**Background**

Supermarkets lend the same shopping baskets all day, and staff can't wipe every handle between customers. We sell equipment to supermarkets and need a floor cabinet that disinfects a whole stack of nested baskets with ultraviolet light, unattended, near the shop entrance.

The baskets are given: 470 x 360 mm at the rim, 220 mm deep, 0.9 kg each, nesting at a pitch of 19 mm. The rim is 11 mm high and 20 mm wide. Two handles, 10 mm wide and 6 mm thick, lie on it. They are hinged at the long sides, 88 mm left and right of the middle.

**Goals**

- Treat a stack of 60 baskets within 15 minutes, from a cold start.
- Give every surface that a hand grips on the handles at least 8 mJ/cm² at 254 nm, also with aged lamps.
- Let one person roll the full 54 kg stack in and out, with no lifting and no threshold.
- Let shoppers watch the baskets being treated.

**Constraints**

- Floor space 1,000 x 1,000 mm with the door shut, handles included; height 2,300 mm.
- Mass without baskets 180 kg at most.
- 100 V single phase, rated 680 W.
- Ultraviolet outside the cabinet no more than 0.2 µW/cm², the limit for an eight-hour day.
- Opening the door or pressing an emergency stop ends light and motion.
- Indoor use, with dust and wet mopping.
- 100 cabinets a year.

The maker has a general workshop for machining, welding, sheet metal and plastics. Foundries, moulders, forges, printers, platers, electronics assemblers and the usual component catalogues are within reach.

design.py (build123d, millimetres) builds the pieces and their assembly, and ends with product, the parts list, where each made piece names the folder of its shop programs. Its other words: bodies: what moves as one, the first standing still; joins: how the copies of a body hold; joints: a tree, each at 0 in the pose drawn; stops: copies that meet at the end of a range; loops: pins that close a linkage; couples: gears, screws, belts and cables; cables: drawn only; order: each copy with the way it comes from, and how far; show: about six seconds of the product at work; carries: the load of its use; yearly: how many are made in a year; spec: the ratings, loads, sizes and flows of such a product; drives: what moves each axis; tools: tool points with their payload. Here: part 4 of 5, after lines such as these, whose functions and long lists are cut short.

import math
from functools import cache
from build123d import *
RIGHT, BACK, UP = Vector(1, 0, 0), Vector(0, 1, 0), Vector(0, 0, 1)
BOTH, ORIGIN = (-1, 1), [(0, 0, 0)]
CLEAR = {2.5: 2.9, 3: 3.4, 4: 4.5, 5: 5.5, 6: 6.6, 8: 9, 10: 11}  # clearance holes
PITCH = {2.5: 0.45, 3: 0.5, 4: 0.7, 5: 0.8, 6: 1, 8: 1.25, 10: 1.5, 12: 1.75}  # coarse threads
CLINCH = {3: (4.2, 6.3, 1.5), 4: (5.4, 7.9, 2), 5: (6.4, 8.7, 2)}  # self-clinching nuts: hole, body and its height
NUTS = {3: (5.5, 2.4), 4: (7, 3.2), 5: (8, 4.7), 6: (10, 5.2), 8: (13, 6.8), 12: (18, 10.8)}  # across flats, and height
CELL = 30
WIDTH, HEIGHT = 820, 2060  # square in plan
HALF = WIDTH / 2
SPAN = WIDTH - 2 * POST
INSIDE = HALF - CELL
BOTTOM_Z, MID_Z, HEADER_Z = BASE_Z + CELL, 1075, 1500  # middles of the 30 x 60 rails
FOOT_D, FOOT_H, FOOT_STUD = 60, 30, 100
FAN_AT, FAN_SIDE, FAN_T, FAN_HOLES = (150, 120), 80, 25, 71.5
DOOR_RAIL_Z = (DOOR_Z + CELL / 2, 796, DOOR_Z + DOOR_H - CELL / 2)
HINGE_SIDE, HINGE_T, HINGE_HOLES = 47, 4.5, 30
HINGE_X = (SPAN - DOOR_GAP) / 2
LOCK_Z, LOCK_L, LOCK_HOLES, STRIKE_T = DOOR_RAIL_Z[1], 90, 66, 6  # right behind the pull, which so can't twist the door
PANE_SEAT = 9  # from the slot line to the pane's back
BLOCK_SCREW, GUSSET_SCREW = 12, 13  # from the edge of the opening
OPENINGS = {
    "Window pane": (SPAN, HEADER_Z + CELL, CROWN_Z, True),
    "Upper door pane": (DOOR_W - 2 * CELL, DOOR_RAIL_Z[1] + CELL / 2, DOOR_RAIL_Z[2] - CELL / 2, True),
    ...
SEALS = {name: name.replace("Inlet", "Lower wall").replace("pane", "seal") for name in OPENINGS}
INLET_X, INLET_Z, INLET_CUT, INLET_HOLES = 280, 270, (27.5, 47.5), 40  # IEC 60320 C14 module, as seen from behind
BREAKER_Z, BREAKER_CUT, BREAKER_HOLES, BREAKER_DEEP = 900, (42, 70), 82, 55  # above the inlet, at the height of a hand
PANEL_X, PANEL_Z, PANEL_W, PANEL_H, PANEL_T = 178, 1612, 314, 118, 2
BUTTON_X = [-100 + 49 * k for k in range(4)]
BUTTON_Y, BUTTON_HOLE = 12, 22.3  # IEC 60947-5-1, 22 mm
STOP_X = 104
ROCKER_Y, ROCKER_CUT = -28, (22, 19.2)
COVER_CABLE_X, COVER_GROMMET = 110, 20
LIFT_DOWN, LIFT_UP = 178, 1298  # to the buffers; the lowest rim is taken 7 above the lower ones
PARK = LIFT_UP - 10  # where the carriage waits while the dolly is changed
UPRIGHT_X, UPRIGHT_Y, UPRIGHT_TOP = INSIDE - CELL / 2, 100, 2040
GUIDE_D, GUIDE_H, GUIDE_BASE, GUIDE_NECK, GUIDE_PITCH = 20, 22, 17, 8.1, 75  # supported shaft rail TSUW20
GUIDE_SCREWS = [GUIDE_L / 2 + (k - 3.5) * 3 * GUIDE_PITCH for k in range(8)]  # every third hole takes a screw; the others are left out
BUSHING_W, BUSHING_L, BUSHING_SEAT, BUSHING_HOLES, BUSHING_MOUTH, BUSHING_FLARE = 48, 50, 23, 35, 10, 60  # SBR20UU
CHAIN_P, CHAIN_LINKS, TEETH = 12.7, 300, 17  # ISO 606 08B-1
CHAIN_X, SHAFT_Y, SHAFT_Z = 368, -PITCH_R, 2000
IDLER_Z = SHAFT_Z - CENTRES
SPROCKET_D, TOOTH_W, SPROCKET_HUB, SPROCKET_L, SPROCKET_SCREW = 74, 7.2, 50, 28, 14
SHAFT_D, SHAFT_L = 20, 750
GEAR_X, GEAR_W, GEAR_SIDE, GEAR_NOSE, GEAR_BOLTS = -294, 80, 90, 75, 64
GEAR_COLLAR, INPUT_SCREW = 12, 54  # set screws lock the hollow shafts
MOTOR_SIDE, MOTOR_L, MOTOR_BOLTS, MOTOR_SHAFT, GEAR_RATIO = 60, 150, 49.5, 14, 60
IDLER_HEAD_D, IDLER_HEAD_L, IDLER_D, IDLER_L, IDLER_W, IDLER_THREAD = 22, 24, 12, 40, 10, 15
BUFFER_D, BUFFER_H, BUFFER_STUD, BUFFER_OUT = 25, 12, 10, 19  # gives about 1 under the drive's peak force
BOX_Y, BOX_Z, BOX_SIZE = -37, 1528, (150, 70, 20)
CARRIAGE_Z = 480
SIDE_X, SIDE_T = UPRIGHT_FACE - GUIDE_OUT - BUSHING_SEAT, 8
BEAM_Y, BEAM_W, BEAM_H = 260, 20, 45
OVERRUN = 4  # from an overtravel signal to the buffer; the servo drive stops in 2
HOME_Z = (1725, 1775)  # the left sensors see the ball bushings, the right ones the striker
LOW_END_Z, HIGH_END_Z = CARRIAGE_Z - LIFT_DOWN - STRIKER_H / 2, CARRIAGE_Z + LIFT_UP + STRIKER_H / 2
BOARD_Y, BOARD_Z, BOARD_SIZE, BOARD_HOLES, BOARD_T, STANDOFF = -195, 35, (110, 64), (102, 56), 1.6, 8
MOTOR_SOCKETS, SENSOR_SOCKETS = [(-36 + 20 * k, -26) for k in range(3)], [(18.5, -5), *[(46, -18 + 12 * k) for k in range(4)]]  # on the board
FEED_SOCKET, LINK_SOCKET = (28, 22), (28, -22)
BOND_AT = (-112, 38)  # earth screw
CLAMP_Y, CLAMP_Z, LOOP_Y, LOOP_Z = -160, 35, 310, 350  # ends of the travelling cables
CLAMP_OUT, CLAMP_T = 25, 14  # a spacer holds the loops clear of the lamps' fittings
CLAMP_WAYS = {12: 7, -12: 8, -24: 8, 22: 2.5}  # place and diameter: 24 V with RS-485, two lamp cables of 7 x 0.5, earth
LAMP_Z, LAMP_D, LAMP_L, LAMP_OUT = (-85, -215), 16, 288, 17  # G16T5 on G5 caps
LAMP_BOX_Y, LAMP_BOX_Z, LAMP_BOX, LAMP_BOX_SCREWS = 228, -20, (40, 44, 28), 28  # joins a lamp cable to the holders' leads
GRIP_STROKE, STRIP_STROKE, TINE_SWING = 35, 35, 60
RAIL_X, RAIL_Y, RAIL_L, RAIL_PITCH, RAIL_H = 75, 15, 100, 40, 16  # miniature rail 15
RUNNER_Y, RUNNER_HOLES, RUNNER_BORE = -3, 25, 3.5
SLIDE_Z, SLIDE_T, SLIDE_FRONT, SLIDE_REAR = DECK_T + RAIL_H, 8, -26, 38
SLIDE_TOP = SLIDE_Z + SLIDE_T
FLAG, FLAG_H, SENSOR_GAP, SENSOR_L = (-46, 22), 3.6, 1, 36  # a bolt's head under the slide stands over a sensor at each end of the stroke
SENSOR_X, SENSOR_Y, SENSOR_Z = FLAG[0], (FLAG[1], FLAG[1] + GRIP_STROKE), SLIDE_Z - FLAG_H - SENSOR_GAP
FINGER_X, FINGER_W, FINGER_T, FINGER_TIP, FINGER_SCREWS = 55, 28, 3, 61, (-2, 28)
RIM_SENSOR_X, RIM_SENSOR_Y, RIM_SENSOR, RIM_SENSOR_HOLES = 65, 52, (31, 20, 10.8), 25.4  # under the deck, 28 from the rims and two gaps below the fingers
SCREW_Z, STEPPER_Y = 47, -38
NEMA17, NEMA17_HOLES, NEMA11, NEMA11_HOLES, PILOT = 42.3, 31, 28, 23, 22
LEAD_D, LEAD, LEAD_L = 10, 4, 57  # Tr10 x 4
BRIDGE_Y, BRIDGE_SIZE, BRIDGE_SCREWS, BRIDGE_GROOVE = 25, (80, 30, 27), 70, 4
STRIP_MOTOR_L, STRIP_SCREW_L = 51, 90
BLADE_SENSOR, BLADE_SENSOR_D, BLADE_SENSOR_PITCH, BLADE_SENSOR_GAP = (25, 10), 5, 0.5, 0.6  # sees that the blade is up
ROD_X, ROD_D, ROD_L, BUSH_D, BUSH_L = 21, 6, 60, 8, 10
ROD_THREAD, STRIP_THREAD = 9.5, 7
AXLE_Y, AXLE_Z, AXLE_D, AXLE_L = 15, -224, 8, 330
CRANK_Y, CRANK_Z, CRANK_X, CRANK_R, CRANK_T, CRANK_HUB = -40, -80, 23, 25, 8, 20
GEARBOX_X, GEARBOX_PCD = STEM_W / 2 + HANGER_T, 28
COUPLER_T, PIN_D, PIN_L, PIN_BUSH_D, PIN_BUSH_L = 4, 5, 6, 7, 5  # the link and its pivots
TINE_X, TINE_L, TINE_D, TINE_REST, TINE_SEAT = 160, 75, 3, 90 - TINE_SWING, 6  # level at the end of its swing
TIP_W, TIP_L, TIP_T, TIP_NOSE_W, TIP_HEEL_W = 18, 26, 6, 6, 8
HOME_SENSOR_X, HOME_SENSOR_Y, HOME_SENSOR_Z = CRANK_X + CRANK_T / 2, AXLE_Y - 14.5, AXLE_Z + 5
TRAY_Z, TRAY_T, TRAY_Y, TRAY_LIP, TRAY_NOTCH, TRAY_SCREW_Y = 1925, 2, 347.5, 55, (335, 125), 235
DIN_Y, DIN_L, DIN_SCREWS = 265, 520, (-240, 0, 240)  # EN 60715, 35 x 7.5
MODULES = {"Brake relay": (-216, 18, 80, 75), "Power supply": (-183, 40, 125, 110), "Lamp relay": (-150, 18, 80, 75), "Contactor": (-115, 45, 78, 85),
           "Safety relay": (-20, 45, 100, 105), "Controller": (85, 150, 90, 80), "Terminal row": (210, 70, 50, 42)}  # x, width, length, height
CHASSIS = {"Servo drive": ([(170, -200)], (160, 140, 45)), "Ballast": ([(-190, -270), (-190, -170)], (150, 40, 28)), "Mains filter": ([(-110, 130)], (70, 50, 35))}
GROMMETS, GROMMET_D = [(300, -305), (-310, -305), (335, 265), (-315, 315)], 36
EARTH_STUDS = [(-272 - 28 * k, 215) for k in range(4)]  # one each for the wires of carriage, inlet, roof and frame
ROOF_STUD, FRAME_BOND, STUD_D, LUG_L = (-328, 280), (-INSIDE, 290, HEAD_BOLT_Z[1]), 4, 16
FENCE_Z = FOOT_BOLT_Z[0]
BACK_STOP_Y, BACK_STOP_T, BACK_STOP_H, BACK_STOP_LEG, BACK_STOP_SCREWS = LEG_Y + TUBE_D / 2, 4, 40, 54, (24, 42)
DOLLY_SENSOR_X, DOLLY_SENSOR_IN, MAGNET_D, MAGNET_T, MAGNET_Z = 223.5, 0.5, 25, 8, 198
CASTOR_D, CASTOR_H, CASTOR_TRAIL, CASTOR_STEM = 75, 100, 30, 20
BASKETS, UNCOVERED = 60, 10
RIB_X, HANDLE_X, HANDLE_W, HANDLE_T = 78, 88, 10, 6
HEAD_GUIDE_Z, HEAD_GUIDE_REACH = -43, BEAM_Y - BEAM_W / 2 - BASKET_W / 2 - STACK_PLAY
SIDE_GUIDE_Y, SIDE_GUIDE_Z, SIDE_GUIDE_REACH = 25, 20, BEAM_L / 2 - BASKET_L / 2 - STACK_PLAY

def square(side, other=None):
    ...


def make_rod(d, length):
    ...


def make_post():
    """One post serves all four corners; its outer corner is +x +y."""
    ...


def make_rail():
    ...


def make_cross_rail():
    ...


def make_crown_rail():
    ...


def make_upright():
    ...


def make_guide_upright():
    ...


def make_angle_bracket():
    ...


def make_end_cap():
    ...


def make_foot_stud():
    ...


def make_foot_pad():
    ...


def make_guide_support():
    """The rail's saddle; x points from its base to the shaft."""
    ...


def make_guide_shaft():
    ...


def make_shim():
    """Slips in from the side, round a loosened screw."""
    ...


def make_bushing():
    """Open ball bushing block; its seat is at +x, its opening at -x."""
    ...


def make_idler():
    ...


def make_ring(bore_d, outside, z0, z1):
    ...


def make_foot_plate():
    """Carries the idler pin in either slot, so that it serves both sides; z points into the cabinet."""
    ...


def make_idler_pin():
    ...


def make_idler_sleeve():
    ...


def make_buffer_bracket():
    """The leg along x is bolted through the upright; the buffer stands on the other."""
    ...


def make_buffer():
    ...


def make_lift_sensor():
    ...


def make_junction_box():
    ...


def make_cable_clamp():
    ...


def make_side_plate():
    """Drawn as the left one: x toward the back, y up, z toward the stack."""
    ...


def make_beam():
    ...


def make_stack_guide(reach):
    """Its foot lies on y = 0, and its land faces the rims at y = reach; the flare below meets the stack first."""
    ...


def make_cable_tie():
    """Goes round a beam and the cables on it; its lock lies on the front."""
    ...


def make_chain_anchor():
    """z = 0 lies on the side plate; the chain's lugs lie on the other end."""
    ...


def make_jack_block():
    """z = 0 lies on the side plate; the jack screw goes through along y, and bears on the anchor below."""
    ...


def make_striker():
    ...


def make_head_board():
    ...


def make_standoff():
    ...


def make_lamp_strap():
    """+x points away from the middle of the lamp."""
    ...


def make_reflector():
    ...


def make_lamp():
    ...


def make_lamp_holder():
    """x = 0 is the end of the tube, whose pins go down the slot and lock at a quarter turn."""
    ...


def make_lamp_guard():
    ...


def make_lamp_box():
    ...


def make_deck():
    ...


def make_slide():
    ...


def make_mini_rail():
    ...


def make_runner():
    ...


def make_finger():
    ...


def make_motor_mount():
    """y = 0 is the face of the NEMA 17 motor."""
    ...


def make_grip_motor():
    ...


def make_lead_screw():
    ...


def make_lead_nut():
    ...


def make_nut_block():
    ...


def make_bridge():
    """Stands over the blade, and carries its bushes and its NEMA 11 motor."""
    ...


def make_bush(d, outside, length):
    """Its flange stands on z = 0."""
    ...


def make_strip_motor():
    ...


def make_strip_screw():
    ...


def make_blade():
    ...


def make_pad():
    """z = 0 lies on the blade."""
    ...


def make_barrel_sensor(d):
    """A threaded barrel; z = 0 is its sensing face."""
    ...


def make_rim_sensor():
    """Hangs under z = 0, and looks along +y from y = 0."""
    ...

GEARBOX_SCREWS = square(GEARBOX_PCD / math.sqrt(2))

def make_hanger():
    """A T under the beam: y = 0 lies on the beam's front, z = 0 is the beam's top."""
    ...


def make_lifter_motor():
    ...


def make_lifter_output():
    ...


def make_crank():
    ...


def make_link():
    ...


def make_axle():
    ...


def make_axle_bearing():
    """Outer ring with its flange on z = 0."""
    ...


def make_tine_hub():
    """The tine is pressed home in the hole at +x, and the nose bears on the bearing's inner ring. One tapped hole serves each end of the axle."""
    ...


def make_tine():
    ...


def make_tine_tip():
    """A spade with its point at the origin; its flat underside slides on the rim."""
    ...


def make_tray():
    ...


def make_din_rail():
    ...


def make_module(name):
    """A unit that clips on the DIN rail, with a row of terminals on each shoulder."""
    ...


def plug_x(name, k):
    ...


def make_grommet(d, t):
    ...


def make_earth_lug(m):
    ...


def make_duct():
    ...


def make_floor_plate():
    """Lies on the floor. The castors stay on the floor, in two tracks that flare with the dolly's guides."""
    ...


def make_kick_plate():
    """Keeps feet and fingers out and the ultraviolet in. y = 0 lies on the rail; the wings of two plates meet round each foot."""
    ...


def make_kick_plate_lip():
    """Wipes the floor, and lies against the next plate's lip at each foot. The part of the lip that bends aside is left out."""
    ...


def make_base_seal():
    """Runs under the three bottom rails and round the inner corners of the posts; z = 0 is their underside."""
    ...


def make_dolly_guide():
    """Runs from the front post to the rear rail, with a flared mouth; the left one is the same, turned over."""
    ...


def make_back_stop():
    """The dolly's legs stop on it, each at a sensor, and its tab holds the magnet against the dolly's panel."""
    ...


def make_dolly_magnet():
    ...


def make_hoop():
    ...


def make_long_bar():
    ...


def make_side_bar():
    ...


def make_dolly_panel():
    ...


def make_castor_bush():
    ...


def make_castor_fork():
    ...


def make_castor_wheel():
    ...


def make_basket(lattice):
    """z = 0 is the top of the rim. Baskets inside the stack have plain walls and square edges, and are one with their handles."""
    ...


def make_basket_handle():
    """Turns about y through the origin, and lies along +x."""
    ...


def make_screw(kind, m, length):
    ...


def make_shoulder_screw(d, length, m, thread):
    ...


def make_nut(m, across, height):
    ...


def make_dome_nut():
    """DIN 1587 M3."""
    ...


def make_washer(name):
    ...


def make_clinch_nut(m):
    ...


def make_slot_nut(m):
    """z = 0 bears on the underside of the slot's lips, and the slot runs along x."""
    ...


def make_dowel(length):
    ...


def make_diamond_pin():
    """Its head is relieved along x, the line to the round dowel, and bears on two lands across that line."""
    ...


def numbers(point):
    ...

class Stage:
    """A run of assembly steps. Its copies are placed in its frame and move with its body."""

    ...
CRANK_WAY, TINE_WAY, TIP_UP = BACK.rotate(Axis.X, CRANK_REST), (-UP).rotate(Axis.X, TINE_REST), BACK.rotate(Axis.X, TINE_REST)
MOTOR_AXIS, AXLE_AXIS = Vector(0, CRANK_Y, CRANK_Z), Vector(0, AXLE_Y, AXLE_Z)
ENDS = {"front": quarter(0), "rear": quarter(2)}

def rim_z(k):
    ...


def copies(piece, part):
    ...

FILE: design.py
def made(piece, material, finish):
    return {piece: {"folder": piece.lower().replace(" ", "_"), "material": material, "finish": finish}}


def bought(piece, name, finish=None, material=None, grams=None, **more):
    facts = {"bought": name, "finish": finish, "material": material, "grams": grams, **more}
    return {piece: {key: value for key, value in facts.items() if value}}


def threads(male, d, starts, way, length, pitch=None):
    return [{"male": male, "d": d, "pitch": pitch or PITCH[d], "from": numbers(start), "to": numbers(Vector(start) + way * length)} for start in starts]


PROFILE, ALLOY, SHEET, STAINLESS, STEEL = "aluminium 6063-T6", "aluminium 6061-T6", "aluminium 5052-H32", "stainless steel 304", "mild steel S235"
SILVER, ZINC, BLACK, GREY, WHITE, GREEN = "aluminium", "zinc steel", "black plastic", "grey plastic", "white plastic", "#58b32c paint"
BUTTON_THREAD = threads(True, 22, [(0, 0, -2)], -UP, 14, 1)
GEARHEAD = "right-angle hollow-shaft gearbox 60:1, bore 20, for a 400 W servo motor"
SERVO = "AC servo motor 100 V 400 W 3000 rpm with brake and absolute encoder"
CHAIN = "self-lubricating roller chain 08B-1, 300 pitches, with two attachment links"
BASKET = "shopping basket 33 litres with two handles"
GRIP_UNIT = "NEMA 17 stepper motor 24 V 1.5 A with lead screw Tr10x4"
STRIP_UNIT = "NEMA 11 double-stack non-captive linear stepper actuator 24 V 1 A, 0.12 N m, lead 5.08"
GUIDE_RAIL = "supported shaft rail TSUW20 x 1670, hardened shaft 20 h6, screwed from below"
LIFTER_UNIT = "NEMA 17 stepper motor 24 V 1.5 A with planetary gearbox 10:1"

PIECES = {}
for names, material, finish in (
        (("Post", "Rail", "Crown rail", "Cross rail", "Upright", "Guide upright", "Hinge stile", "Pull stile", "Door rail", "Angle bracket"), PROFILE, SILVER),
        (("Side plate", "Beam", "Striker", "Chain anchor", "Jack block", "Deck", "Slide", "Nut block", "Bridge", "Crank", "Tine hub"), ALLOY, SILVER),
        (("Roof", "Tray", "Reflector", "Control cover"), SHEET, SILVER),
        (("Gusset",), "galvanised steel DX51D", ZINC),
        (("Tine",), "stainless spring steel 301", "stainless steel"),
        (("Kick plate",), "PET", "clear"),
        (("Floor plate", "Dolly guide", "Back stop", "Skirt", "Pull", "Lamp strap", "Lamp guard",
          "Finger", "Blade", "Motor mount", "Hanger", "Link", "Axle", "Tine tip", "Head guide", "Side guide"), STAINLESS, "stainless steel"),
        (("Head plate", "Torque plate", "Foot plate", "Idler pin", "Idler sleeve", "Buffer bracket"), STEEL, ZINC),
        (("Hoop", "Long bar", "Side bar", "Dolly panel", "Castor bush"), STEEL, GREEN),
        (("Cross shaft",), "steel C45", "blackened steel"),
        (("Control plate",), STEEL, "#efe9cf paint"),
        (("Pad",), "acetal (POM)", WHITE),
        (("Head board",), "FR4", "green plastic"),
        (OPENINGS, "PC", "clear")):
    for name in names:
        PIECES |= made(name, material, finish)
for entry in (
        bought("Foot pad", "levelling foot M12 x 100, pad 60", BLACK, "PA6", 55),
        bought("Foot stud", "levelling foot M12 x 100, pad 60", ZINC, "steel", 110, threads=threads(True, 12, [(0, 0, FOOT_H)], UP, FOOT_STUD)),
        *[bought(f"Nut M{m}", f"ISO4032 M{m}") for m in NUTS],
        *[bought(f"Clinch nut M{m}", f"CLINCH M{m}") for m in CLINCH],
        *[bought(f"Washer M{m}", f"ISO7089 M{m}") for m in (4, 6, 8, 10)],
        bought("Large washer", "large washer ISO 7093 M6", "stainless steel", "steel", 3),
        bought("Sensor nut", "ISO4035 M8x1"),
        bought("Blade sensor nut", "ISO4035 M5x0.5"),
        bought("Dome nut", "DIN1587 M3"),
        bought("Flag bolt", "ISO4017 M4x8", ZINC),
        bought("Earth stud", "STUD M4x8"),
        *[bought(f"Lock washer M{m}", f"serrated lock washer DIN 6798 A M{m}", ZINC, "steel", m / 20) for m in (4, 6)],
        *[bought(f"Earth lug M{m}", f"ring terminal M{m} for the earth wire", "nickel", "copper", 1) for m in (4, 6)],
        *[bought(seal, "self-adhesive EPDM foam tape 5 x 3, cut to the pane", "grey rubber", "foam", 7) for seal in SEALS.values()],
        bought("Door pile", "self-adhesive pile strip 6 wide, cut to the door", GREY, "felt", 25),
        bought("Base seal", "self-adhesive EPDM foam tape 15 x 10, cut to the frame", "grey rubber", "foam", 45),
        bought("Kick plate lip", "self-adhesive lip seal 5 x 8 of clear polyurethane that stops ultraviolet, cut to the plate", "clear", "rubber", 14),
        bought("Beam dowel", "ISO2338 6x20"),
        bought("Diamond pin", "diamond locating pin, hardened and ground, shank 6 m6 x 14, head 5.96 x 6", "steel", "steel", 4),
        bought("Stop pin", "ISO2338 6x30"),
        *[bought(f"Slot nut M{m}", f"hammer nut M{m} for slot 8, with a spring that keeps it in place", ZINC, "steel", 3, threads=threads(False, m, [(0, 0, 1.6)], -UP, 5.8)) for m in (5, 6)],
        bought("Pane block", "quarter-turn panel mounting block M5 for slot 8", SILVER, "zinc", 14, threads=threads(False, 5, [(0, PANE_SEAT, BLOCK_SCREW)], -BACK, 10)),
        bought("End cap", "end cap for 30 x 90 profile, with ribbed pegs", GREY, "PA6", 9),
        bought("Guide support", GUIDE_RAIL, SILVER, "aluminium", 720),
        bought("Guide shaft", GUIDE_RAIL, "steel", "steel", 4090, threads=threads(False, 6, [(-GUIDE_D / 2, 0, z) for z in GUIDE_SCREWS], RIGHT, 14)),
        bought("Shim", "pack of slotted shims 20 x 30 for M6, in leaves of 0.05 to 0.5", "stainless steel", "steel", 4),
        bought("Ball bushing", "open linear ball bushing block SBR20UU", SILVER, "aluminium", 200, threads=threads(False, 6, [(BUSHING_SEAT, y, z) for y, z in square(BUSHING_HOLES)], -RIGHT, 12)),
        bought("Chain", CHAIN, "blackened steel", "steel", 2400),
        bought("Chain lugs", CHAIN, "blackened steel", "steel", 7),
        bought("Sprocket", "sprocket 08B-1, 17 teeth, bore 20 with keyway", "blackened steel", "steel", 430, threads=threads(False, 6, [(-SHAFT_D / 2, 0, SPROCKET_SCREW)], -RIGHT, 15)),
        bought("Idler sprocket", "idler sprocket 08B-1, 17 teeth, on a sealed ball bearing, bore 12", "blackened steel", "steel", 190),
        bought("Idler inner ring", "idler sprocket 08B-1, 17 teeth, on a sealed ball bearing, bore 12", "steel", "steel", 12),
        bought("Key", "parallel key DIN 6885 A 6 x 6 x 20", "steel", "steel", 5),
        bought("Long key", "parallel key DIN 6885 A 6 x 6 x 50", "steel", "steel", 14),
        bought("Flange unit", "flange bearing unit UCFL204", "dark grey paint", "cast iron", 400),
        bought("Flange unit inner ring", "flange bearing unit UCFL204", "steel", "steel", 75),
        bought("Gearhead", GEARHEAD, "grey paint", "aluminium", 2900,
               threads=threads(False, 8, [(x, y, 0) for x, y in square(GEAR_BOLTS)], UP, 16) + threads(False, 5, [(GEAR_NOSE, y, GEAR_W / 2 + z) for y, z in square(MOTOR_BOLTS)], -RIGHT, 12)),
        bought("Gearhead output", GEARHEAD, "steel", "steel", 320, threads=threads(False, 6, [(-SHAFT_D / 2, 0, GEAR_W + GEAR_COLLAR / 2)], -RIGHT, 10)),
        bought("Gearhead input", GEARHEAD, "steel", "steel", 150, threads=threads(False, 5, [(INPUT_SCREW, MOTOR_SHAFT / 2, GEAR_W / 2)], BACK, 5)),
        bought("Servo motor", SERVO, "black paint", "aluminium", 1550),
        bought("Servo shaft", SERVO, "steel", "steel", 150),
        bought("Buffer", "polyurethane buffer 25 x 12, 90 Shore A, stud M6", "black rubber", "rubber", 14, threads=threads(True, 6, ORIGIN, -UP, BUFFER_STUD)),
        bought("Lift sensor", "inductive proximity sensor 24 V, flat case, 8 mm range on all metals", BLACK, "PBT-GF30", 40),
        bought("Junction box", "sensor junction box 24 V, four ways", BLACK, "PA6", 180),
        bought("Cable clamp", "cable clamp for four cables", BLACK, "PA6", 11),
        bought("Clamp spacer", "round spacer 16 x 25 for M5", SILVER, "aluminium", 12),
        bought("Cable tie", "cable tie 4.8 x 200, proof against ultraviolet", GREY, "PA6", 1.2, flexible=True),
        bought("Lamp box", "terminal box 250 V, eight ways, with cable grips", GREY, "PA6", 35),
        bought("Cable duct", "cable duct 20 x 20", GREY, "PVC", 190),
        bought("Position sensor", "inductive proximity sensor M8 24 V, NPN, 3 mm range", "nickel", "brass", 15, threads=threads(True, 8, ORIGIN, -UP, 30, 1)),
        bought("Blade sensor", "inductive proximity sensor M5 24 V, NPN, 1.5 mm range", "stainless steel", "steel", 5, threads=threads(True, BLADE_SENSOR_D, ORIGIN, -UP, 30, BLADE_SENSOR_PITCH)),
        bought("Rim sensor", "laser sensor with background suppression 24 V, NPN, 20 to 160 mm on black, spot 0.5", BLACK, "PBT-GF30", 20),
        bought("Miniature rail", "miniature linear guide rail 15 x 100", "steel", "steel", 105),
        bought("Runner", "miniature linear guide block 15, long", "steel", "steel", 90, threads=threads(False, 3, [(x, y, RAIL_H) for x, y in square(RUNNER_HOLES)], -UP, 4.5)),
        bought("Gripper motor", GRIP_UNIT, "black paint", "steel", 280, threads=threads(False, 3, [(x, y, 0) for x, y in square(NEMA17_HOLES)], -UP, 4.5)),
        bought("Lead screw", GRIP_UNIT, "stainless steel", "steel", 45),
        bought("Lead nut", GRIP_UNIT, "brass", "brass", 14),
        bought("Stripper motor", STRIP_UNIT, "black paint", "steel", 190),
        bought("Stripper screw", STRIP_UNIT, "stainless steel", "steel", 13, threads=threads(True, 4, ORIGIN, -UP, STRIP_THREAD)),
        bought("Bush", "flanged plain bush 6 x 8 x 10", "bronze", "sintered bronze", 2),
        bought("Guide screw", "shoulder screw 6 x 60, M5, ISO 7379", "stainless steel", "steel", 17, threads=threads(True, 5, ORIGIN, -UP, ROD_THREAD)),
        bought("Link screw", "shoulder screw 5 x 6, M4, 12.9", "blackened steel", "steel", 3.4, threads=threads(True, 4, ORIGIN, -UP, CRANK_T)),
        bought("Link bush", "flanged plain bush 5 x 7 x 5", "bronze", "sintered bronze", 1),
        bought("Lifter motor", LIFTER_UNIT, "black paint", "steel", 480, threads=threads(False, 3, [(x, y, 0) for x, y in GEARBOX_SCREWS], -UP, 7)),
        bought("Lifter output", LIFTER_UNIT, "steel", "steel", 10),
        bought("Axle bearing", "flanged ball bearing F688-2RS", "steel", "steel", 3),
        bought("Axle bearing inner ring", "flanged ball bearing F688-2RS", "steel", "steel", 1.5),
        bought("Standoff", "hexagon standoff M3 x 8, male and female", "brass", "brass", 2, threads=threads(True, 3, ORIGIN, -UP, 6) + threads(False, 3, [(0, 0, STANDOFF)], -UP, 6)),
        bought("Lamp", "germicidal UV-C lamp G16T5, 288 long, 43 V 15 W", "#40b8ff glass", "glass", 28),
        bought("Lamp holder", "twist-lock lamp holder G5, 250 V 2 A", WHITE, "PC", 7),
        bought("Grommet", "rubber grommet for a 36 hole", "black rubber", "rubber", 4),
        bought("Cover grommet", "rubber grommet for a 20 hole", "black rubber", "rubber", 2),
        bought("DIN rail", "DIN rail 35 x 7.5 x 520", ZINC, "steel", 180),
        bought("Leakage breaker", "panel-mount earth leakage circuit breaker and mains switch, 2 pole, 100 V 15 A 30 mA, with terminal cover", BLACK, "PC", 220),
        *[bought(name, "DIN rail relay, coil 24 V, one make contact 250 V 10 A, with surge suppressor", GREY, "PA6", 70) for name in ("Brake relay", "Lamp relay")],
        bought("Power supply", "DIN rail power supply 100 V to 24 V 150 W", SILVER, "aluminium", 600),
        bought("Contactor", "contactor 3 pole 12 A, coil 24 V", GREY, "PA6", 360),
        bought("Safety relay", "two-channel safety relay 24 V 6 A", "yellow plastic", "PA6", 190),
        bought("Controller", "programmable controller 24 V, 32 I/O with pulse output and RS-485", "dark grey plastic", "ABS", 650),
        bought("Terminal row", "plug-in terminal blocks 24 V 20 A with self-resetting electronic fuses", GREY, "PA6", 140),
        bought("Servo drive", "servo drive 100 V 400 W with braking resistor, control supply, brake output and limit inputs", "dark grey plastic", "ABS", 1100),
        bought("Ballast", "electronic ballast 100 V for two 15 W lamps, on leads to 5 m, with lamp-fault contact", "white paint", "steel", 140),
        bought("Mains filter", "mains filter 250 V 10 A", "nickel", "steel", 230),
        bought("Fan", "fan 80 x 25, 24 V 2 W", BLACK, "PBT-GF30", 85, threads=threads(False, 4, [(x, y, 0) for x, y in square(FAN_HOLES)], -UP, 10)),
        bought("Mains inlet", "IEC C14 mains inlet with fuse and insulating boot, 250 V 10 A", BLACK, "PA6", 45),
        bought("Door lock", "safety interlock switch with magnetic guard lock, 24 V, 500 N, and 30 N of permanent latching", "dark grey plastic", "PBT-GF30", 260),
        bought("Lock strike", "actuator plate of the guard lock", "nickel", "steel", 95),
        bought("Door leaf", "profile hinge 47 x 47", SILVER, "aluminium", 14),
        bought("Post leaf", "profile hinge 47 x 47", SILVER, "aluminium", 18),
        bought("Reset button", "lit square push button 22 mm 24 V", "#e9b9a8 plastic", "PC", 35, threads=BUTTON_THREAD),
        bought("Start button", "lit push button 22 mm 24 V, green", "#2fb67c plastic", "PC", 35, threads=BUTTON_THREAD),
        bought("Pause button", "lit push button 22 mm 24 V, white", "#d9dcd6 plastic", "PC", 35, threads=BUTTON_THREAD),
        bought("Emergency stop", "emergency stop button 22 mm 24 V, two break contacts", "#c8141a plastic", "PC", 60, threads=BUTTON_THREAD),
        bought("Stop guard", "guard for a 22 mm emergency stop", "#f0821e plastic", "PA6", 18),
        bought("Button nut", "ring nut M22 x 1 of a push button", BLACK, "PA6", 2, threads=threads(False, 22, ORIGIN, UP, 6, 1)),
        bought("Power switch", "rocker switch 24 V 6 A", BLACK, "PA6", 9),
        bought("Dolly magnet", "ferrite pot magnet 25 x 8, stud M5, 40 N", "nickel", "steel", 22, threads=threads(True, 5, ORIGIN, -UP, 10)),
        bought("Castor fork", "swivel castor 75, stem M10", ZINC, "steel", 190, threads=threads(True, 10, ORIGIN, UP, CASTOR_STEM)),
        bought("Castor wheel", "swivel castor 75, stem M10", GREY, "PP", 70),
        *[bought(name, sold, "#3c3d3c plastic", "PP", 900, prop=True) for name, sold in (("Basket", BASKET), ("Nested basket", "shopping basket 33 litres, handles down"))],
        bought("Basket handle", BASKET, "#3c3d3c plastic", "PP", 35, prop=True)):
    PIECES |= entry


def joint(name, kind, on, point, axis, span=None, moves=None, **more):
    return {"name": name, "type": kind, "on": on, "moves": moves or name, "at": numbers(point), "axis": numbers(axis), **({"range": list(span)} if span else {}), **more}


def stop(name, value, *between):
    return {"joint": name, "at": value, "between": list(between)}


def drive(name, by, rated, peak, speed, **more):
    return {"joint": name, "by": by, "rated": rated, "peak": peak, "speed": speed, **more}


SHOW_LIFT, HANDLE_SWING = 300, 40
JOINTS = [joint("lift", "slide", "frame", (0, 0, CARRIAGE_Z), UP, (-LIFT_DOWN, LIFT_UP), "carriage"),
          joint("cross shaft", "hinge", "frame", (0, SHAFT_Y, SHAFT_Z), RIGHT),
          joint("servo rotor", "hinge", "frame", (GEAR_X + GEAR_W / 2, SHAFT_Y + GEAR_NOSE, SHAFT_Z), BACK),
          joint("left idler", "hinge", "frame", (-CHAIN_X, SHAFT_Y, IDLER_Z), RIGHT),
          joint("right idler", "hinge", "frame", (CHAIN_X, SHAFT_Y, IDLER_Z), RIGHT),
          # The lock's permanent magnet latches the door, and its coil locks it during a run.
          joint("door", "hinge", "frame", (HINGE_X, -HALF - HINGE_T, DOOR_RAIL_Z[1]), UP, (0, 180), holds_by="hand"),
          joint("dolly", "slide", "frame", (0, 0, 0), -BACK, (0, WIDTH), comes_out=True, after={"door": 120, "lift": PARK}),
          joint("raised stack", "slide", "dolly", (0, 0, rim_z(UNCOVERED)), UP, (0, SHOW_LIFT), comes_out=True),
          *[joint(f"{hand} handle", "hinge", "dolly", (s * HANDLE_X, 0, rim_z(UNCOVERED - 1) + HANDLE_T / 2), BACK * -s, (0, HANDLE_SWING), holds_by="load", after={"raised stack": SHOW_LIFT})
            for s, hand in zip(BOTH, ("left", "right"))]]
STOPS = [stop("lift", -LIFT_DOWN, "Striker-1", "Buffer-1"), stop("lift", LIFT_UP, "Striker-1", "Buffer-3"),
         stop("raised stack", 0, "Basket-3", "Basket-2"), stop("dolly", 0, "Hoop-2", "Back stop-1"),
         stop("door", 0, "Lock strike-1", "Door lock-1"), stop("door", 180, "Door leaf-1", "Post leaf-1")]
COUPLES = [{"follows": "cross shaft", "drive": "lift", "ratio": 360 / (TEETH * CHAIN_P), "between": ["Sprocket-1", "Chain lugs-1"], "belt": "Chain-1"},
           {"follows": "servo rotor", "drive": "cross shaft", "ratio": GEAR_RATIO, "between": ["Gearhead input-1", "Gearhead output-1"], "unit": True},
           *[{"follows": f"{hand} idler", "drive": "cross shaft", "between": [f"Idler sprocket-{n}", f"Sprocket-{n}"], "belt": f"Chain-{n}"} for n, hand in ((1, "left"), (2, "right"))]]
# 1.27 N m x 60 x 0.7 on the sprockets gives 1530 N, and the servo drive limits the peak; carriage and full stack weigh 695 N.
DRIVES = [drive("lift", ["Servo motor-1", "Servo shaft-1"], 1530, 3000, 180, brake=True)]
LOOPS, TOOLS = [], []
for n, (end, turn) in enumerate(ENDS.items(), 1):
    head = Stage(turn * Pos(0, -BEAM_Y, CARRIAGE_Z))
    inward, across, pin = head.way(BACK), head.way(RIGHT), RIGHT * (CRANK_X + CRANK_T) + CRANK_WAY * CRANK_R
    JOINTS += [joint(f"{end} gripper", "slide", "carriage", head.point((0, RUNNER_Y, SLIDE_Z)), inward, (0, GRIP_STROKE)),
               joint(f"{end} lead screw", "hinge", "carriage", head.point((0, STEPPER_Y, SCREW_Z)), inward),
               joint(f"{end} stripper", "slide", f"{end} gripper", head.point((0, BRIDGE_Y, SLIDE_TOP)), -UP, (0, STRIP_STROKE)),
               joint(f"{end} crank", "hinge", "carriage", head.point(MOTOR_AXIS), across, (0, TINE_SWING), after={"lift": SHOW_LIFT, "raised stack": SHOW_LIFT}),
               joint(f"{end} link", "hinge", f"{end} crank", head.point(MOTOR_AXIS + pin), across),
               joint(f"{end} tines", "hinge", "carriage", head.point(AXLE_AXIS), across)]
    LOOPS.append({"between": [f"{end} link", f"{end} tines"], "at": head.point(AXLE_AXIS + pin), "axis": across})
    STOPS += [stop(f"{end} gripper", value, f"Stop pin-{n}", f"Deck-{n}") for value in (0, GRIP_STROKE)]
    STOPS += [stop(f"{end} stripper", 0, f"Blade-{n}", f"Bush-{4 * n - 3}"), stop(f"{end} stripper", STRIP_STROKE, f"Guide screw-{2 * n - 1}", f"Bush-{4 * n - 2}")]
    COUPLES.append({"follows": f"{end} lead screw", "drive": f"{end} gripper", "ratio": -360 / LEAD, "between": [f"Lead screw-{n}", f"Lead nut-{n}"], "unit": True})
    DRIVES += [drive(f"{end} gripper", [f"Gripper motor-{n}", f"Lead screw-{n}"], 100, 150, 60),
               drive(f"{end} stripper", [f"Stripper motor-{n}", f"Stripper screw-{n}"], 60, 80, 60),
               drive(f"{end} crank", [f"Lifter motor-{n}", f"Lifter output-{n}"], 1, 2, 90)]
    TOOLS.append({"on": f"Finger-{2 * n - 1}", "at": head.point((0, FINGER_TIP - 13, SLIDE_TOP + FINGER_T)), "payload_kg": 27})


def both_heads(part, value):
    return {f"{end} {part}": value for end in ENDS}


def raised(height):
    """The fingers begin 1 mm under the rim."""
    return {"lift": height, "raised stack": max(height - 1, 0)}


def handles(angle):
    return {"left handle": angle, "right handle": angle}


def skimming(swing):
    """The lift comes down as the tines swing in, so that their points run level, just over the uncovered rim."""
    lean = math.radians(TINE_REST + swing)
    point = CARRIAGE_Z + AXLE_Z - TINE_L * math.cos(lean) - TIP_T / 2 * math.sin(lean)
    return raised(round(rim_z(UNCOVERED - 1) + 0.5 - point, 1)) | both_heads("crank", swing)


def tipped(height):
    """The level tines rise with the lift, and the handles lie on them."""
    over = CARRIAGE_Z + height + AXLE_Z + TIP_T / 2 - rim_z(UNCOVERED - 1)
    return raised(height) | handles(round(math.degrees(math.atan2(over, TINE_X - TIP_W / 2 - HANDLE_X))))


# Mains 100 V, 10 A: inlet with fuse, then the leakage breaker in the rear wall, which is the mains switch too, then the filter.
#   The filter feeds the power supply (1.8 A), the servo drive's control supply (0.3 A) and, through both contactors,
#   the drive's power stage (400 W, 2.8 A rated and 8.5 A peak to the motor) and the lamp relay, which feeds two ballasts (30 W each).
#   The earth wire ends on the tray; from studs of their own, wires go on to the carriage, the roof and the frame.
# 24 V, 6.3 A from the power supply, through the terminal row's fuses, which reset themselves: controller with its outputs 0.8 A,
#   safety relay and contactor coils 0.5 A, fan 0.1 A, and, switched by the safety relay, the brake's circuit 0.4 A and both head boards 2 A each.
# 5 V, 0.06 A: a switching regulator on each head board, for its processor and its three A4988 drivers.
# Lift motor: servo drive, orange cable. Its encoder: servo drive, black cable. Servo drive: pulse output of the controller, with enable and alarm.
# Lift brake: red cable from the brake relay, whose contact lies in series with the safety relay's, and whose coil is on the drive's brake output.
#   The brake so opens only once the motor holds the load, and closes on an alarm, on servo-off and on a safety stop.
# Overtravel sensors, on the right: limit inputs of the servo drive, by way of the junction box.
# Lifter, gripper and stripper motors: drivers 1 to 3 of the near head board, each set to 1 A and off until the processor runs, white cables.
# Closed, rim, open, blade and tine sensors: sockets of the far head board, dark cables; the boards report to the controller by RS-485 in the travelling cable.
#   A gripper closes only while its blade is seen up. The rim sensors pass every rim on the way down, and the lift's encoder gives its height.
# Home sensors, both dolly sensors, buttons and the run switch: inputs of the controller. The lift starts only with a leg of the dolly at each sensor.
# Emergency stop and the door lock's contacts: both channels of the safety relay, which cuts off the contactors, the head boards and the brake.
# Door lock's coil, 0.3 A: an output of the controller, on from the start until the carriage is parked and the lamps are out.
# Lamp relay's coil: an output of the controller, on from the start of a batch until the carriage is parked, since starts wear the cathodes and cold tubes are dim.
#   The first exposure waits until the lamps have burnt for a minute. The ballasts' lamp-fault contacts, in series: an input, which stops the run.
# Lamps: two on each ballast, by a travelling cable to each side's lamp box and a pair of leads to each holder. Fan: a plug on the terminal row.
CABLES = []
DARK, PALE, RED, EARTH = "black rubber", "white plastic", "red plastic", "green and yellow plastic"
MAINS_D = 6.5  # 2 x 1 mm2
CARRIAGE_LUG, INLET_LUG, ROOF_LUG, FRAME_LUG = [(x, y + LUG_L, TRAY_Z + TRAY_T + 2.5) for x, y in EARTH_STUDS]


def rounded(stage, d, corners):
    """The way through the corners, which are rounded to a radius of 3.3 diameters."""
    corners = [Vector(corner) for corner in corners]
    ways = [(b - a).normalized() for a, b in zip(corners, corners[1:])]
    marks = [(corners[0], ways[0])]
    for corner, before, after in zip(corners[1:], ways, ways[1:]):
        reach = 3.3 * d * math.tan(math.radians(before.get_angle(after) / 2))
        marks += [(corner - before * reach, before), (corner + after * reach, after)]
    marks.append((corners[-1], ways[-1]))
    return [[stage.body, stage.point(point), stage.way(way)] for point, way in marks]


def cable(stage, d, finish, *corners, then=()):
    CABLES.append({"d": d, "finish": finish, "through": rounded(stage, d, corners) + list(then)})


TOP = TRAY_Z + TRAY_T


def terminal(name, side, k, z, copy=0):
    """From a module's terminal, side -1 at the front, up to the height z."""
    x, w, length, h = MODULES[name]
    x, y = x + copy * (w + 1) + (k - (w // 9 - 1) / 2) * 9, DIN_Y + side * (length / 2 - 7)
    return [(x, y, TOP + h - 10), (x, y, z)]


def plug(name, k, y, copy=0):
    """From a boxed unit's plug, back to the line y."""
    places, (_, w, _) = CHASSIS[name]
    x = places[copy][0] + plug_x(name, k)
    return [(x, places[copy][1] + w / 2 + 6, TOP + 16), (x, y, TOP + 16)]


def wire_tray(fixed):
    def link(d, finish, start, *more):
        cable(fixed, d, finish, *start, *more[:-1], *more[-1][::-1])

    link(MAINS_D, GREY, plug("Mains filter", 1, 185), (-119, 185, 2050), terminal("Power supply", -1, 3, 2050))
    link(MAINS_D, GREY, plug("Mains filter", 2, 185), (-101, 185, 2026), terminal("Contactor", -1, 3, 2026))
    link(MAINS_D, GREY, plug("Mains filter", 3, 185), (-30, 185, 1943), (-5, -83, 1943), plug("Servo drive", 1, -83))
    link(MAINS_D, GREY, terminal("Contactor", 1, 2, 2026), terminal("Contactor", 1, 2, 2026, 1))
    link(MAINS_D, GREY, terminal("Contactor", -1, 4, 2026, 1), (-51, 190, 2026), (-45, 110, 1943), (-20, -95, 1943), plug("Servo drive", 0, -95))
    link(MAINS_D, GREY, terminal("Contactor", -1, 0, 2040, 1), terminal("Lamp relay", -1, 1, 2040))
    link(MAINS_D, GREY, terminal("Lamp relay", -1, 0, 2016), (-155, 190, 2016), (-165, 140, 1940), (-165, 40, 1936), (-250, -70, 1936), plug("Ballast", 0, -110, 1))
    for d, k in ((MAINS_D, 1), (3, 2)):  # mains and the fault line go on over the first ballast to the second
        x = plug("Ballast", k, 0)[0][0]
        link(d, GREY, plug("Ballast", k, -120, 1), (x, -120, 1990), (x, -218, 1990), plug("Ballast", k, -218))
    link(3, GREY, plug("Ballast", 3, -130, 1), (-160, -130, 1966), (44, -110, 1966), (44, 150, 1966), (44, 190, 2015), terminal("Controller", -1, 3, 2015))
    link(3, GREY, terminal("Controller", 1, 1, 2030), (26, 330, 2030), (-145, 330, 2030), terminal("Lamp relay", 1, 1, 2030))
    link(4, RED, terminal("Power supply", 1, 3, 2046), (183, 321, 2046), terminal("Terminal row", 1, 0, 2000))
    link(4, RED, terminal("Terminal row", 1, 1, 2025), terminal("Controller", 1, 15, 2025))
    link(3, GREY, terminal("Terminal row", 1, 5, 2034), terminal("Controller", 1, 14, 2034))
    link(4, GREY, terminal("Controller", 1, 0, 2040), terminal("Safety relay", 1, 3, 2040))
    link(4, GREY, terminal("Safety relay", 1, 1, 2040), terminal("Contactor", 1, 3, 2040, 1))
    link(4, RED, terminal("Safety relay", 1, 2, 2052), (210, 308, 2052), terminal("Terminal row", 1, 3, 2000))
    link(4, RED, terminal("Terminal row", 1, 2, 1985), (201, 333, 1985), (-220, 333, 2008), terminal("Brake relay", 1, 0, 2008))
    link(3, GREY, plug("Servo drive", 4, 70), (-60, 80, 1972), (-180, 140, 2028), (-211, 190, 2028), terminal("Brake relay", -1, 1, 2028))
    x, y, z = ROOF_LUG  # the loops in this wire and in the fan's lead let the roof be lifted and unplugged
    cable(fixed, 2.5, EARTH, ROOF_LUG, (x, y + 20, z), (x, y + 20, 2010), (x, 150, 2010), (x, 150, HEIGHT - 6), (ROOF_STUD[0], ROOF_STUD[1] - LUG_L, HEIGHT - 2.5))
    link(3, DARK, [(FAN_AT[0] + 30, FAN_AT[1] + FAN_SIDE / 2, HEIGHT - 20), (180, 200, HEIGHT - 20)], (300, 200, HEIGHT - 20), (300, 130, 2015), (215, 130, 2000), (183, 200, 1990), terminal("Terminal row", -1, 0, 1990))
    x, y, z = FRAME_LUG
    wall, end, high = FRAME_BOND[0] + 2.5, FRAME_BOND[1] - LUG_L, FRAME_BOND[2]
    cable(fixed, 2.5, EARTH, FRAME_LUG, (x, y + 20, z), (x, y + 20, high - 15), (wall, y + 20, high), (wall, end, high))
    link(5, GREY, terminal("Controller", -1, 8, 2020), (90, 185, 2020), (150, 120, 1943), plug("Servo drive", 5, 95))
    motor_x, motor_y = GEAR_X + GEAR_W / 2, SHAFT_Y + GEAR_NOSE
    cable(fixed, 7, "orange plastic", *plug("Servo drive", 2, 20), (80, 20, 1954), (-120, 20, 1960), (-160, motor_y + 56, SHAFT_Z), (motor_x + 42, motor_y + 56, SHAFT_Z))
    cable(fixed, 4, RED, *terminal("Brake relay", -1, 0, 2018), (-220, 200, 2018), (-190, 165, 2018), (-190, motor_y + 69, SHAFT_Z), (motor_x + 42, motor_y + 69, SHAFT_Z))
    cable(fixed, 5, DARK, *plug("Servo drive", 3, 45), (80, 45, 1953), (-120, 45, 1953), (-185, 110, 1960), (-190, motor_y + 135, SHAFT_Z), (motor_x + 38, motor_y + 135, SHAFT_Z))

def wire_cabinet(fixed):
    duct, (gx, gy), breaker = -SPAN / 2 + 11, GROMMETS[3], BREAKER_CUT[1] / 2
    cable(fixed, 7, DARK, (-INLET_X, 375, INLET_Z + 23.5), (-INLET_X, 375, 330), (-310, UPRIGHT_X, 365), (duct, UPRIGHT_X, 400), (duct, UPRIGHT_X, 770), (-290, UPRIGHT_X, 825), (-290, UPRIGHT_X, BREAKER_Z - breaker))
    cable(fixed, 7, DARK, (-290, UPRIGHT_X, BREAKER_Z + breaker), (-290, UPRIGHT_X, 965), (duct, UPRIGHT_X, 1015), (duct, UPRIGHT_X, 1820), (gx, gy + 6, 1885), (gx, gy + 6, 1975), (-270, 250, 1965), (-255, 190, 1945),
          *plug("Mains filter", 0, 190)[::-1])
    cable(fixed, 2.5, EARTH, (-INLET_X - 9, 371, INLET_Z + 23.5), (-INLET_X - 9, 371, 308), (duct - 6, 371.5, 315), (duct - 6, 371.5, 1850), (gx + 9, gy + 3, 1905), (gx + 9, gy + 3, 1945),
          (INLET_LUG[0], 265, INLET_LUG[2]), INLET_LUG)
    for k, s in enumerate(BOTH):
        x, lane, high = s * DOLLY_SENSOR_X, duct - 6 + 4 * k, 2050 + 4 * k
        cable(fixed, 3, DARK, (x, BACK_STOP_Y + DOLLY_SENSOR_IN + SENSOR_L, FENCE_Z), (x, 300, FENCE_Z), (x - 20, 366 + 8 * k, 180), (-290, 366 + 8 * k, 180), (lane, 358.5, 220 + 20 * k), (lane, 358.5, 1820),
              (gx - 6 + 5 * k, gy - 6, 1885), (gx - 6 + 5 * k, gy - 6, high), (-290, 338, high), (35 + 9 * k, 338, high), *terminal("Controller", 1, 2 + k, 2025)[::-1])
    gx, gy = GROMMETS[1]
    top = LOCK_Z + LOCK_L / 2
    cable(fixed, 5, DARK, (-335, -366, top), (-335, -366, top + 35), (-345, -363, top + 75), (-345, -363, 1820), (gx - 4, gy - 3, 1890), (gx - 4, gy - 3, 1978), (-275, -90, 1978), (-29, -90, 1978),
          (-29, 150, 1980), (-29, 180, 2042), *terminal("Safety relay", -1, 1, 2042)[::-1])
    cable(fixed, 4, DARK, (-335, -358, top), (-335, -358, top + 35), (-345, -357, top + 75), (-345, -357, 1820), (gx + 4, gy + 3, 1890), (gx + 4, gy + 3, 1972), (-270, -97, 1972), (35, -97, 1972),
          (35, 150, 1972), (35, 190, 2015), *terminal("Controller", -1, 2, 2015)[::-1])
    front, block_y = -UPRIGHT_Y - CELL / 2 - 7, -HALF - 1 + 44
    for k, z in enumerate(HOME_Z):
        x, high = -INSIDE - 15 + 5 * k, 1955 - 5 * k
        cable(fixed, 3, DARK, (-UPRIGHT_X - 12, front, z), (x, front, z), (x, front, 1880), (-373 + 5 * k, front + 1, 1910), (-373 + 5 * k, front + 1, high), (-320, front, high), (-260, -100, high),
              (17 + 9 * k, -100, high), (17 + 9 * k, -60, 1970), (17 + 9 * k, 150, 1970), (17 + 9 * k, 190, 2015), *terminal("Controller", -1, k, 2015)[::-1])
    box = (INSIDE + 10, BOX_Y - BOX_SIZE[0] / 2 + 12)
    cable(fixed, 3, DARK, (UPRIGHT_X + 12, front, HIGH_END_Z - OVERRUN), (box[0], front, HIGH_END_Z - OVERRUN), (box[0], front, 1620), (*box, 1590), (*box, BOX_Z + BOX_SIZE[1] / 2))
    cable(fixed, 3, DARK, (UPRIGHT_X, front, LOW_END_Z + OVERRUN + 20), (UPRIGHT_X, front, 350), (374, front + 3, 400), (374, front + 3, 1000), (355, front - 35, 1040), (355, front - 35, 1120), (box[0], front, 1200),
          (box[0], front, 1440), (*box, 1470), (*box, BOX_Z - BOX_SIZE[1] / 2))
    cable(fixed, 5, DARK, (box[0], 28, BOX_Z + BOX_SIZE[1] / 2), (box[0], 28, 1860), (340, 28, 1905), (340, 28, 1943), *plug("Servo drive", 6, 28)[::-1])
    z, hole, (gx, gy) = PANEL_Z + BUTTON_Y, PANEL_X + COVER_CABLE_X, GROMMETS[0]
    for x, next_x in zip(BUTTON_X, BUTTON_X[1:]):
        cable(fixed, 3, DARK, (PANEL_X + x + 7, block_y - 8, z), (PANEL_X + next_x - 7, block_y - 8, z))
    cable(fixed, 3, DARK, (PANEL_X + STOP_X - 11, -HALF + 10, PANEL_Z + ROCKER_Y), (PANEL_X + BUTTON_X[3], block_y - 8, PANEL_Z + ROCKER_Y), (PANEL_X + BUTTON_X[3], block_y - 8, z - 7))
    cable(fixed, 4, DARK, (PANEL_X + BUTTON_X[3], block_y - 8, z + 7), (PANEL_X + BUTTON_X[3], block_y - 8, z + 22), (hole - 3, -384, z + 22), (hole - 3, -384, 1700), (340, -362, 1740), (340, -362, 1830),
          (gx - 5, gy, 1890), (gx - 5, gy, 1960), (295, -80, 1960), (135, 170, 1965), (135, 190, 2020), *terminal("Controller", -1, 13, 2020)[::-1])
    cable(fixed, 4, DARK, (hole - 2, -384, z + 7), (hole + 3, -384, z + 30), (hole + 3, -384, 1695), (346, -362, 1735), (346, -362, 1830), (gx + 5, gy, 1890), (gx + 5, gy, 1970), (305, -70, 1970),
          (-20, 160, 1985), (-20, 185, 2042), *terminal("Safety relay", -1, 2, 2042)[::-1])


def socket(u, v, out):
    """From a socket of the left head board, out toward the stack."""
    y, z = BOARD_Y + u, BOARD_Z + v
    return [(SIDE_T + STANDOFF + BOARD_T - SIDE_X, y, z), (out, y, z)]


def opposite(points):
    return [(-x, -y, z) for x, y, z in points]


def wire_carriage(fixed):
    ring = Stage(Pos(0, 0, CARRIAGE_Z), "carriage")
    face = -BEAM_Y - BEAM_W / 2
    for end, turn in ENDS.items():
        half = ring.within(turn)
        slide, motor_x, motor_y = half.within(body=f"{end} gripper"), GEARBOX_X - 69.5, -BEAM_Y + STEPPER_Y - 35.5
        cable(half, 3.5, PALE, *socket(*MOTOR_SOCKETS[0], -268), (-250, face + 3, 3), (-165, face + 3, 3), (-135, face - 10, 3), (-115, face - 16, -20), (-100, -BEAM_Y + CRANK_Y, -135), (motor_x, -BEAM_Y + CRANK_Y, -135),
              (motor_x, -BEAM_Y + CRANK_Y, CRANK_Z - NEMA17 / 2 - 5))
        cable(half, 3.5, PALE, *socket(*MOTOR_SOCKETS[1], -262), (-240, face + 7, 3), (-135, face + 7, 3), (-100, motor_y, SCREW_Z), (-NEMA17 / 2 - 5, motor_y, SCREW_Z))
        plug_y, plug_z = -BEAM_Y + BRIDGE_Y - NEMA11 / 2 - 4, SLIDE_TOP + BRIDGE_SIZE[2] + STRIP_MOTOR_L - 4
        cable(half, 3.5, PALE, *socket(*MOTOR_SOCKETS[2], -256), (-230, face + 11, 3), (-125, face + 11, 3), (-105, -285, 60), (-70, -300, 100), then=rounded(slide, 3.5, [(0, plug_y - 12, plug_z), (0, plug_y, plug_z)]))
        back, (near, far) = SENSOR_Z - SENSOR_L, [y - BEAM_Y for y in SENSOR_Y]
        rim = Vector(RIM_SENSOR_X + RIM_SENSOR[0] / 2, RIM_SENSOR_Y - RIM_SENSOR[1] / 2 - BEAM_Y, -RIM_SENSOR[2] / 2)
        blade = Vector(BLADE_SENSOR[0], BLADE_SENSOR[1] + BRIDGE_Y - BEAM_Y, SLIDE_TOP + FINGER_T + BLADE_SENSOR_GAP + SENSOR_L)
        tails = [[(150, -238, 2), (130, far, -30), (SENSOR_X, far, -30), (SENSOR_X, far, back)],
                 [(135, -238, 2), (115, rim.Y, rim.Z), rim],
                 [(118, -240, 2), (100, near, -30), (SENSOR_X, near, -30), (SENSOR_X, near, back)],
                 [(125, -264, 2), (112, -275, 60), (80, -265, 100)],
                 [(135, -281, 2), (60, -320, -120), (HOME_SENSOR_X, -320, HOME_SENSOR_Z), (HOME_SENSOR_X, HOME_SENSOR_Y - SENSOR_L - BEAM_Y, HOME_SENSOR_Z)]]
        for k, (place, tail) in enumerate(zip(SENSOR_SOCKETS, tails)):
            x, y = 259 + 3 * k, 7 - BEAM_Y - 3 * k
            cable(half, 2.5, DARK, *opposite(socket(*place, -x)), (x, 100, 2), (x, y, 2), (165 - 5 * k, y, 2), *tail, then=rounded(slide, 2.5, [blade + UP * 12, blade]) if k == 3 else ())
    (upper, lower), holder, box, low = LAMP_Z, LAMP_L / 2 + 12, SIDE_X + 20, LAMP_BOX_Z - LAMP_BOX[1] / 2
    for s in BOTH:
        near, far, x, behind = s * (SIDE_X + 6), s * (SIDE_X + 16), s * (SIDE_X - LAMP_OUT + 4), s * (SIDE_X - 6)
        terminals = (s * box, LAMP_BOX_Y, LAMP_BOX_Z)
        for y, z in ((LAMP_BOX_Y - 12, upper + 6), (LAMP_BOX_Y - 4, lower + 6)):
            cable(ring, 4, PALE, terminals, (near, y, low), (near, y, z), (x, y - 25, z), (x, holder, z))
        for y, level, z in ((LAMP_BOX_Y + 4, -146, upper - 6), (LAMP_BOX_Y + 12, -154, lower + 6)):
            cable(ring, 4, PALE, terminals, (far, y, low), (far, y, level), (s * (SIDE_X + 12), 215, level), (behind, 195, level), (behind, -200, level), (x, -200, z), (x, -holder, z))
    under = -BEAM_H - 5
    cable(ring, 6, DARK, *opposite(socket(*LINK_SOCKET, -250)), (250, 215, under), (215, BEAM_Y - 5, under), (-215, BEAM_Y - 5, under), (-254, 225, under), (-254, 180, -24), (-254, -100, -24), *socket(*FEED_SOCKET, -254)[::-1])

    gx, gy = GROMMETS[2]
    out, wall = SIDE_X + CLAMP_OUT + CLAMP_T / 2, INSIDE - CLAMP_T / 2
    power, right, left, earth = [way - CLAMP_Y for way in CLAMP_WAYS]
    starts = [[*terminal("Terminal row", 1, 6, 1995), (gx - 7, gy - 6, 1995)],
              [*plug("Ballast", 4, -215), (-60, -215, 1943), (-60, -150, 1932), (-60, -20, 1932), (265, 110, 1932), (gx + 6, 205, 1975), (gx + 6, gy, 1975)],
              [*plug("Ballast", 4, -112, 1), (-75, -112, 1932), (-75, -8, 1932), (250, 122, 1932), (275, 225, 1965), (gx - 4, gy + 8, 1965)],
              [CARRIAGE_LUG, (CARRIAGE_LUG[0], 337, CARRIAGE_LUG[2] + 4), (330, 337, 1934), (360, 280, 1945), (gx + 9, gy - 9, 1945)]]
    ends = [[(out, power, 78), (250, power, 117), *opposite(socket(*FEED_SOCKET, -250))[::-1]],
            [(out, right, 100), (box, LAMP_BOX_Y, 100), (box, LAMP_BOX_Y, LAMP_BOX_Z)],
            [(out, left, 112), (box, BEAM_Y + 4, 112), (box, BEAM_Y + 4, under), (-260, BEAM_Y + 4, under), (-box, 285, under), (-box, 285, 35), (-box, LAMP_BOX_Y, 35), (-box, LAMP_BOX_Y, LAMP_BOX_Z)],
            [(out, earth, 58), (SIDE_X + 2.5, 160, 60), (SIDE_X + 2.5, -BOND_AT[0], 68), (SIDE_X + 2.5, -BOND_AT[0], BOND_AT[1] + LUG_L)]]
    for (way, d), start, finish, colour in zip(CLAMP_WAYS.items(), starts, ends, (DARK, DARK, DARK, EARTH)):
        y, clamped = LOOP_Y - way, MID_Z - CELL / 2 - 30
        middle, radius = Vector((wall + out) / 2, (y - CLAMP_Y + way) / 2), math.hypot(wall - out, y + CLAMP_Y - way) / 2
        across = Vector(out - wall, way - CLAMP_Y - y).normalized()
        hanging = [["frame", numbers(point), numbers(heading)] for point, heading in (((wall, y, LOOP_Z), -UP), (middle + UP * (LOOP_Z - radius), across), ((out, way - CLAMP_Y, LOOP_Z), UP))]
        cable(fixed, d, colour, *start, (*start[-1][:2], 1890), (wall, y, 1810), (wall, y, clamped),
              then=hanging + rounded(ring, d, [(out, way - CLAMP_Y, CLAMP_Z - 20), *finish]))


for wiring in (wire_tray, wire_cabinet, wire_carriage):
    wiring(Stage())

if __name__ == "__main__":
    assembly = Compound(children=[
        *copies("Foot pad", make_foot_pad()),  # Foot pad
        *copies("Foot stud", make_foot_stud()),  # Foot stud
        *copies("Nut M12", make_nut(12, *NUTS[12])),  # Nut M12
        *copies("Post", make_post()),  # Post
        *copies("Rail", make_rail()),  # Rail
        *copies("Base seal", make_base_seal()),  # Base seal
        *copies("Slot nut M6", make_slot_nut(6)),  # Slot nut M6
        *copies("Kick plate", make_kick_plate()),  # Kick plate
        *copies("Kick plate lip", make_kick_plate_lip()),  # Kick plate lip
        *copies("Large washer", make_washer("Large washer")),  # Large washer
        *copies("Floor plate", make_floor_plate()),  # Floor plate
        *copies("Crown rail", make_crown_rail()),  # Crown rail
        *copies("Cross rail", make_cross_rail()),  # Cross rail
        *copies("End cap", make_end_cap()),  # End cap
        *copies("Guide upright", make_guide_upright()),  # Guide upright
        *copies("Shim", make_shim()),  # Shim
        *copies("Guide support", make_guide_support()),  # Guide support
        *copies("Guide shaft", make_guide_shaft()),  # Guide shaft
        *copies("Upright", make_upright()),  # Upright
        *copies("Angle bracket", make_angle_bracket()),  # Angle bracket
        *copies("Foot plate", make_foot_plate()),  # Foot plate
        *copies("Idler pin", make_idler_pin()),  # Idler pin
        *copies("Idler sleeve", make_idler_sleeve()),  # Idler sleeve
        *copies("Idler inner ring", make_ring(IDLER_D, 18, -IDLER_W / 2, IDLER_W / 2)),  # Idler inner ring
        *copies("Idler sprocket", make_idler()),  # Idler sprocket
        *copies("Buffer bracket", make_buffer_bracket()),  # Buffer bracket
        *copies("Buffer", make_buffer()),  # Buffer
        *copies("Nut M6", make_nut(6, *NUTS[6])),  # Nut M6
        *copies("Dolly guide", make_dolly_guide()),  # Dolly guide
        *copies("Back stop", make_back_stop()),  # Back stop
        *copies("Dolly magnet", make_dolly_magnet()),  # Dolly magnet
        *copies("Nut M5", make_nut(5, *NUTS[5])),  # Nut M5
        *copies("Position sensor", make_barrel_sensor(8)),  # Position sensor
        *copies("Sensor nut", make_nut(8, 13, 4)),  # Sensor nut
        *copies("Hoop", make_hoop()),  # Hoop
        *copies("Side bar", make_side_bar()),  # Side bar
        *copies("Long bar", make_long_bar()),  # Long bar
        *copies("Dolly panel", make_dolly_panel()),  # Dolly panel
        *copies("Castor bush", make_castor_bush()),  # Castor bush
        *copies("Castor fork", make_castor_fork()),  # Castor fork
        *copies("Castor wheel", make_castor_wheel()),  # Castor wheel
        *copies("Basket", make_basket(True)),  # Basket
        *copies("Nested basket", make_basket(False)),  # Nested basket
        *copies("Basket handle", make_basket_handle()),  # Basket handle
        *copies("Beam", make_beam()),  # Beam
        *copies("Beam dowel", make_dowel(20)),  # Beam dowel
        *copies("Diamond pin", make_diamond_pin()),  # Diamond pin
        *copies("Head guide", make_stack_guide(HEAD_GUIDE_REACH)),  # Head guide
        *copies("Deck", make_deck()),  # Deck
        *copies("Rim sensor", make_rim_sensor()),  # Rim sensor
        *copies("Miniature rail", make_mini_rail()),  # Miniature rail
        *copies("Runner", make_runner()),  # Runner
        *copies("Slide", make_slide()),  # Slide
        *copies("Stop pin", make_dowel(30)),  # Stop pin
        *copies("Washer M4", make_washer("Washer M4")),  # Washer M4
        *copies("Flag bolt", make_screw("Hex bolt", 4, 8)),  # Flag bolt
        *copies("Nut block", make_nut_block()),  # Nut block
        *copies("Lead nut", make_lead_nut()),  # Lead nut
        *copies("Bridge", make_bridge()),  # Bridge
        *copies("Bush", make_bush(ROD_D, BUSH_D, BUSH_L)),  # Bush
        *copies("Stripper motor", make_strip_motor()),  # Stripper motor
        *copies("Stripper screw", make_strip_screw()),  # Stripper screw
        *copies("Blade sensor", make_barrel_sensor(BLADE_SENSOR_D)),  # Blade sensor
        *copies("Blade sensor nut", make_nut(BLADE_SENSOR_D, 8, 2.5)),  # Blade sensor nut
        *copies("Blade", make_blade()),  # Blade
        *copies("Pad", make_pad()),  # Pad
        *copies("Guide screw", make_shoulder_screw(ROD_D, ROD_L, 5, ROD_THREAD)),  # Guide screw
        *copies("Nut M4", make_nut(4, *NUTS[4])),  # Nut M4
        *copies("Finger", make_finger()),  # Finger
        *copies("Gripper motor", make_grip_motor()),  # Gripper motor
        *copies("Lead screw", make_lead_screw()),  # Lead screw
        *copies("Motor mount", make_motor_mount()),  # Motor mount
        *copies("Hanger", make_hanger()),  # Hanger
        *copies("Lifter motor", make_lifter_motor()),  # Lifter motor
        *copies("Lifter output", make_lifter_output()),  # Lifter output
        *copies("Crank", make_crank()),  # Crank
        *copies("Axle bearing", make_axle_bearing()),  # Axle bearing
        *copies("Axle bearing inner ring", make_ring(AXLE_D, 10.5, -3.9, 1.1)),  # Axle bearing inner ring
        *copies("Axle", make_axle()),  # Axle
        *copies("Tine hub", make_tine_hub()),  # Tine hub
        *copies("Tine", make_tine()),  # Tine
        *copies("Tine tip", make_tine_tip()),  # Tine tip
        *copies("Link", make_link()),  # Link
        *copies("Link bush", make_bush(PIN_D, PIN_BUSH_D, PIN_BUSH_L)),  # Link bush
        *copies("Link screw", make_shoulder_screw(PIN_D, PIN_L, 4, CRANK_T)),  # Link screw
        *copies("Cable tie", make_cable_tie()),  # Cable tie
        *copies("Side plate", make_side_plate()),  # Side plate
        *copies("Ball bushing", make_bushing()),  # Ball bushing
        *copies("Striker", make_striker()),  # Striker
        *copies("Chain anchor", make_chain_anchor()),  # Chain anchor
        *copies("Jack block", make_jack_block()),  # Jack block
        *copies("Nut M8", make_nut(8, *NUTS[8])),  # Nut M8
        *copies("Side guide", make_stack_guide(SIDE_GUIDE_REACH)),  # Side guide
        *copies("Standoff", make_standoff()),  # Standoff
        *copies("Head board", make_head_board()),  # Head board
        *copies("Lamp strap", make_lamp_strap()),  # Lamp strap
        *copies("Reflector", make_reflector()),  # Reflector
        *copies("Lamp holder", make_lamp_holder()),  # Lamp holder
        *copies("Lamp", make_lamp()),  # Lamp
        *copies("Lamp guard", make_lamp_guard()),  # Lamp guard
        *copies("Nut M3", make_nut(3, *NUTS[3])),  # Nut M3
        *copies("Dome nut", make_dome_nut()),  # Dome nut
        *copies("Lock washer M4", make_ring(4.3, 8, 0, 0.5)),  # Lock washer M4
        *copies("Earth lug M4", make_earth_lug(4)),  # Earth lug M4
        *copies("Lamp box", make_lamp_box()),  # Lamp box
        *copies("Clamp spacer", make_ring(CLEAR[5], 16, 0, CLAMP_OUT)),  # Clamp spacer
        *copies("Cable clamp", make_cable_clamp()),  # Cable clamp
        *copies("Slot nut M5", make_slot_nut(5)),  # Slot nut M5
        *copies("Lift sensor", make_lift_sensor()),  # Lift sensor
        *copies("Junction box", make_junction_box()),  # Junction box
        *copies("Cable duct", make_duct()),  # Cable duct
        *copies("Tray", make_tray()),  # Tray
        *copies("Grommet", make_grommet(GROMMET_D, TRAY_T)),  # Grommet
        *copies("Clinch nut M4", make_clinch_nut(4)),  # Clinch nut M4
        *copies("Earth stud", make_rod(STUD_D, 8)),  # Earth stud
        *copies("DIN rail", make_din_rail()),  # DIN rail
        *copies("Power supply", make_module("Power supply")),  # Power supply
        *copies("Brake relay", make_module("Brake relay")),  # Brake relay
        *copies("Lamp relay", make_module("Lamp relay")),  # Lamp relay
        *copies("Contactor", make_module("Contactor")),  # Contactor
        *copies("Safety relay", make_module("Safety relay")),  # Safety relay
        *copies("Controller", make_module("Controller")),  # Controller
        *copies("Terminal row", make_module("Terminal row")),  # Terminal row
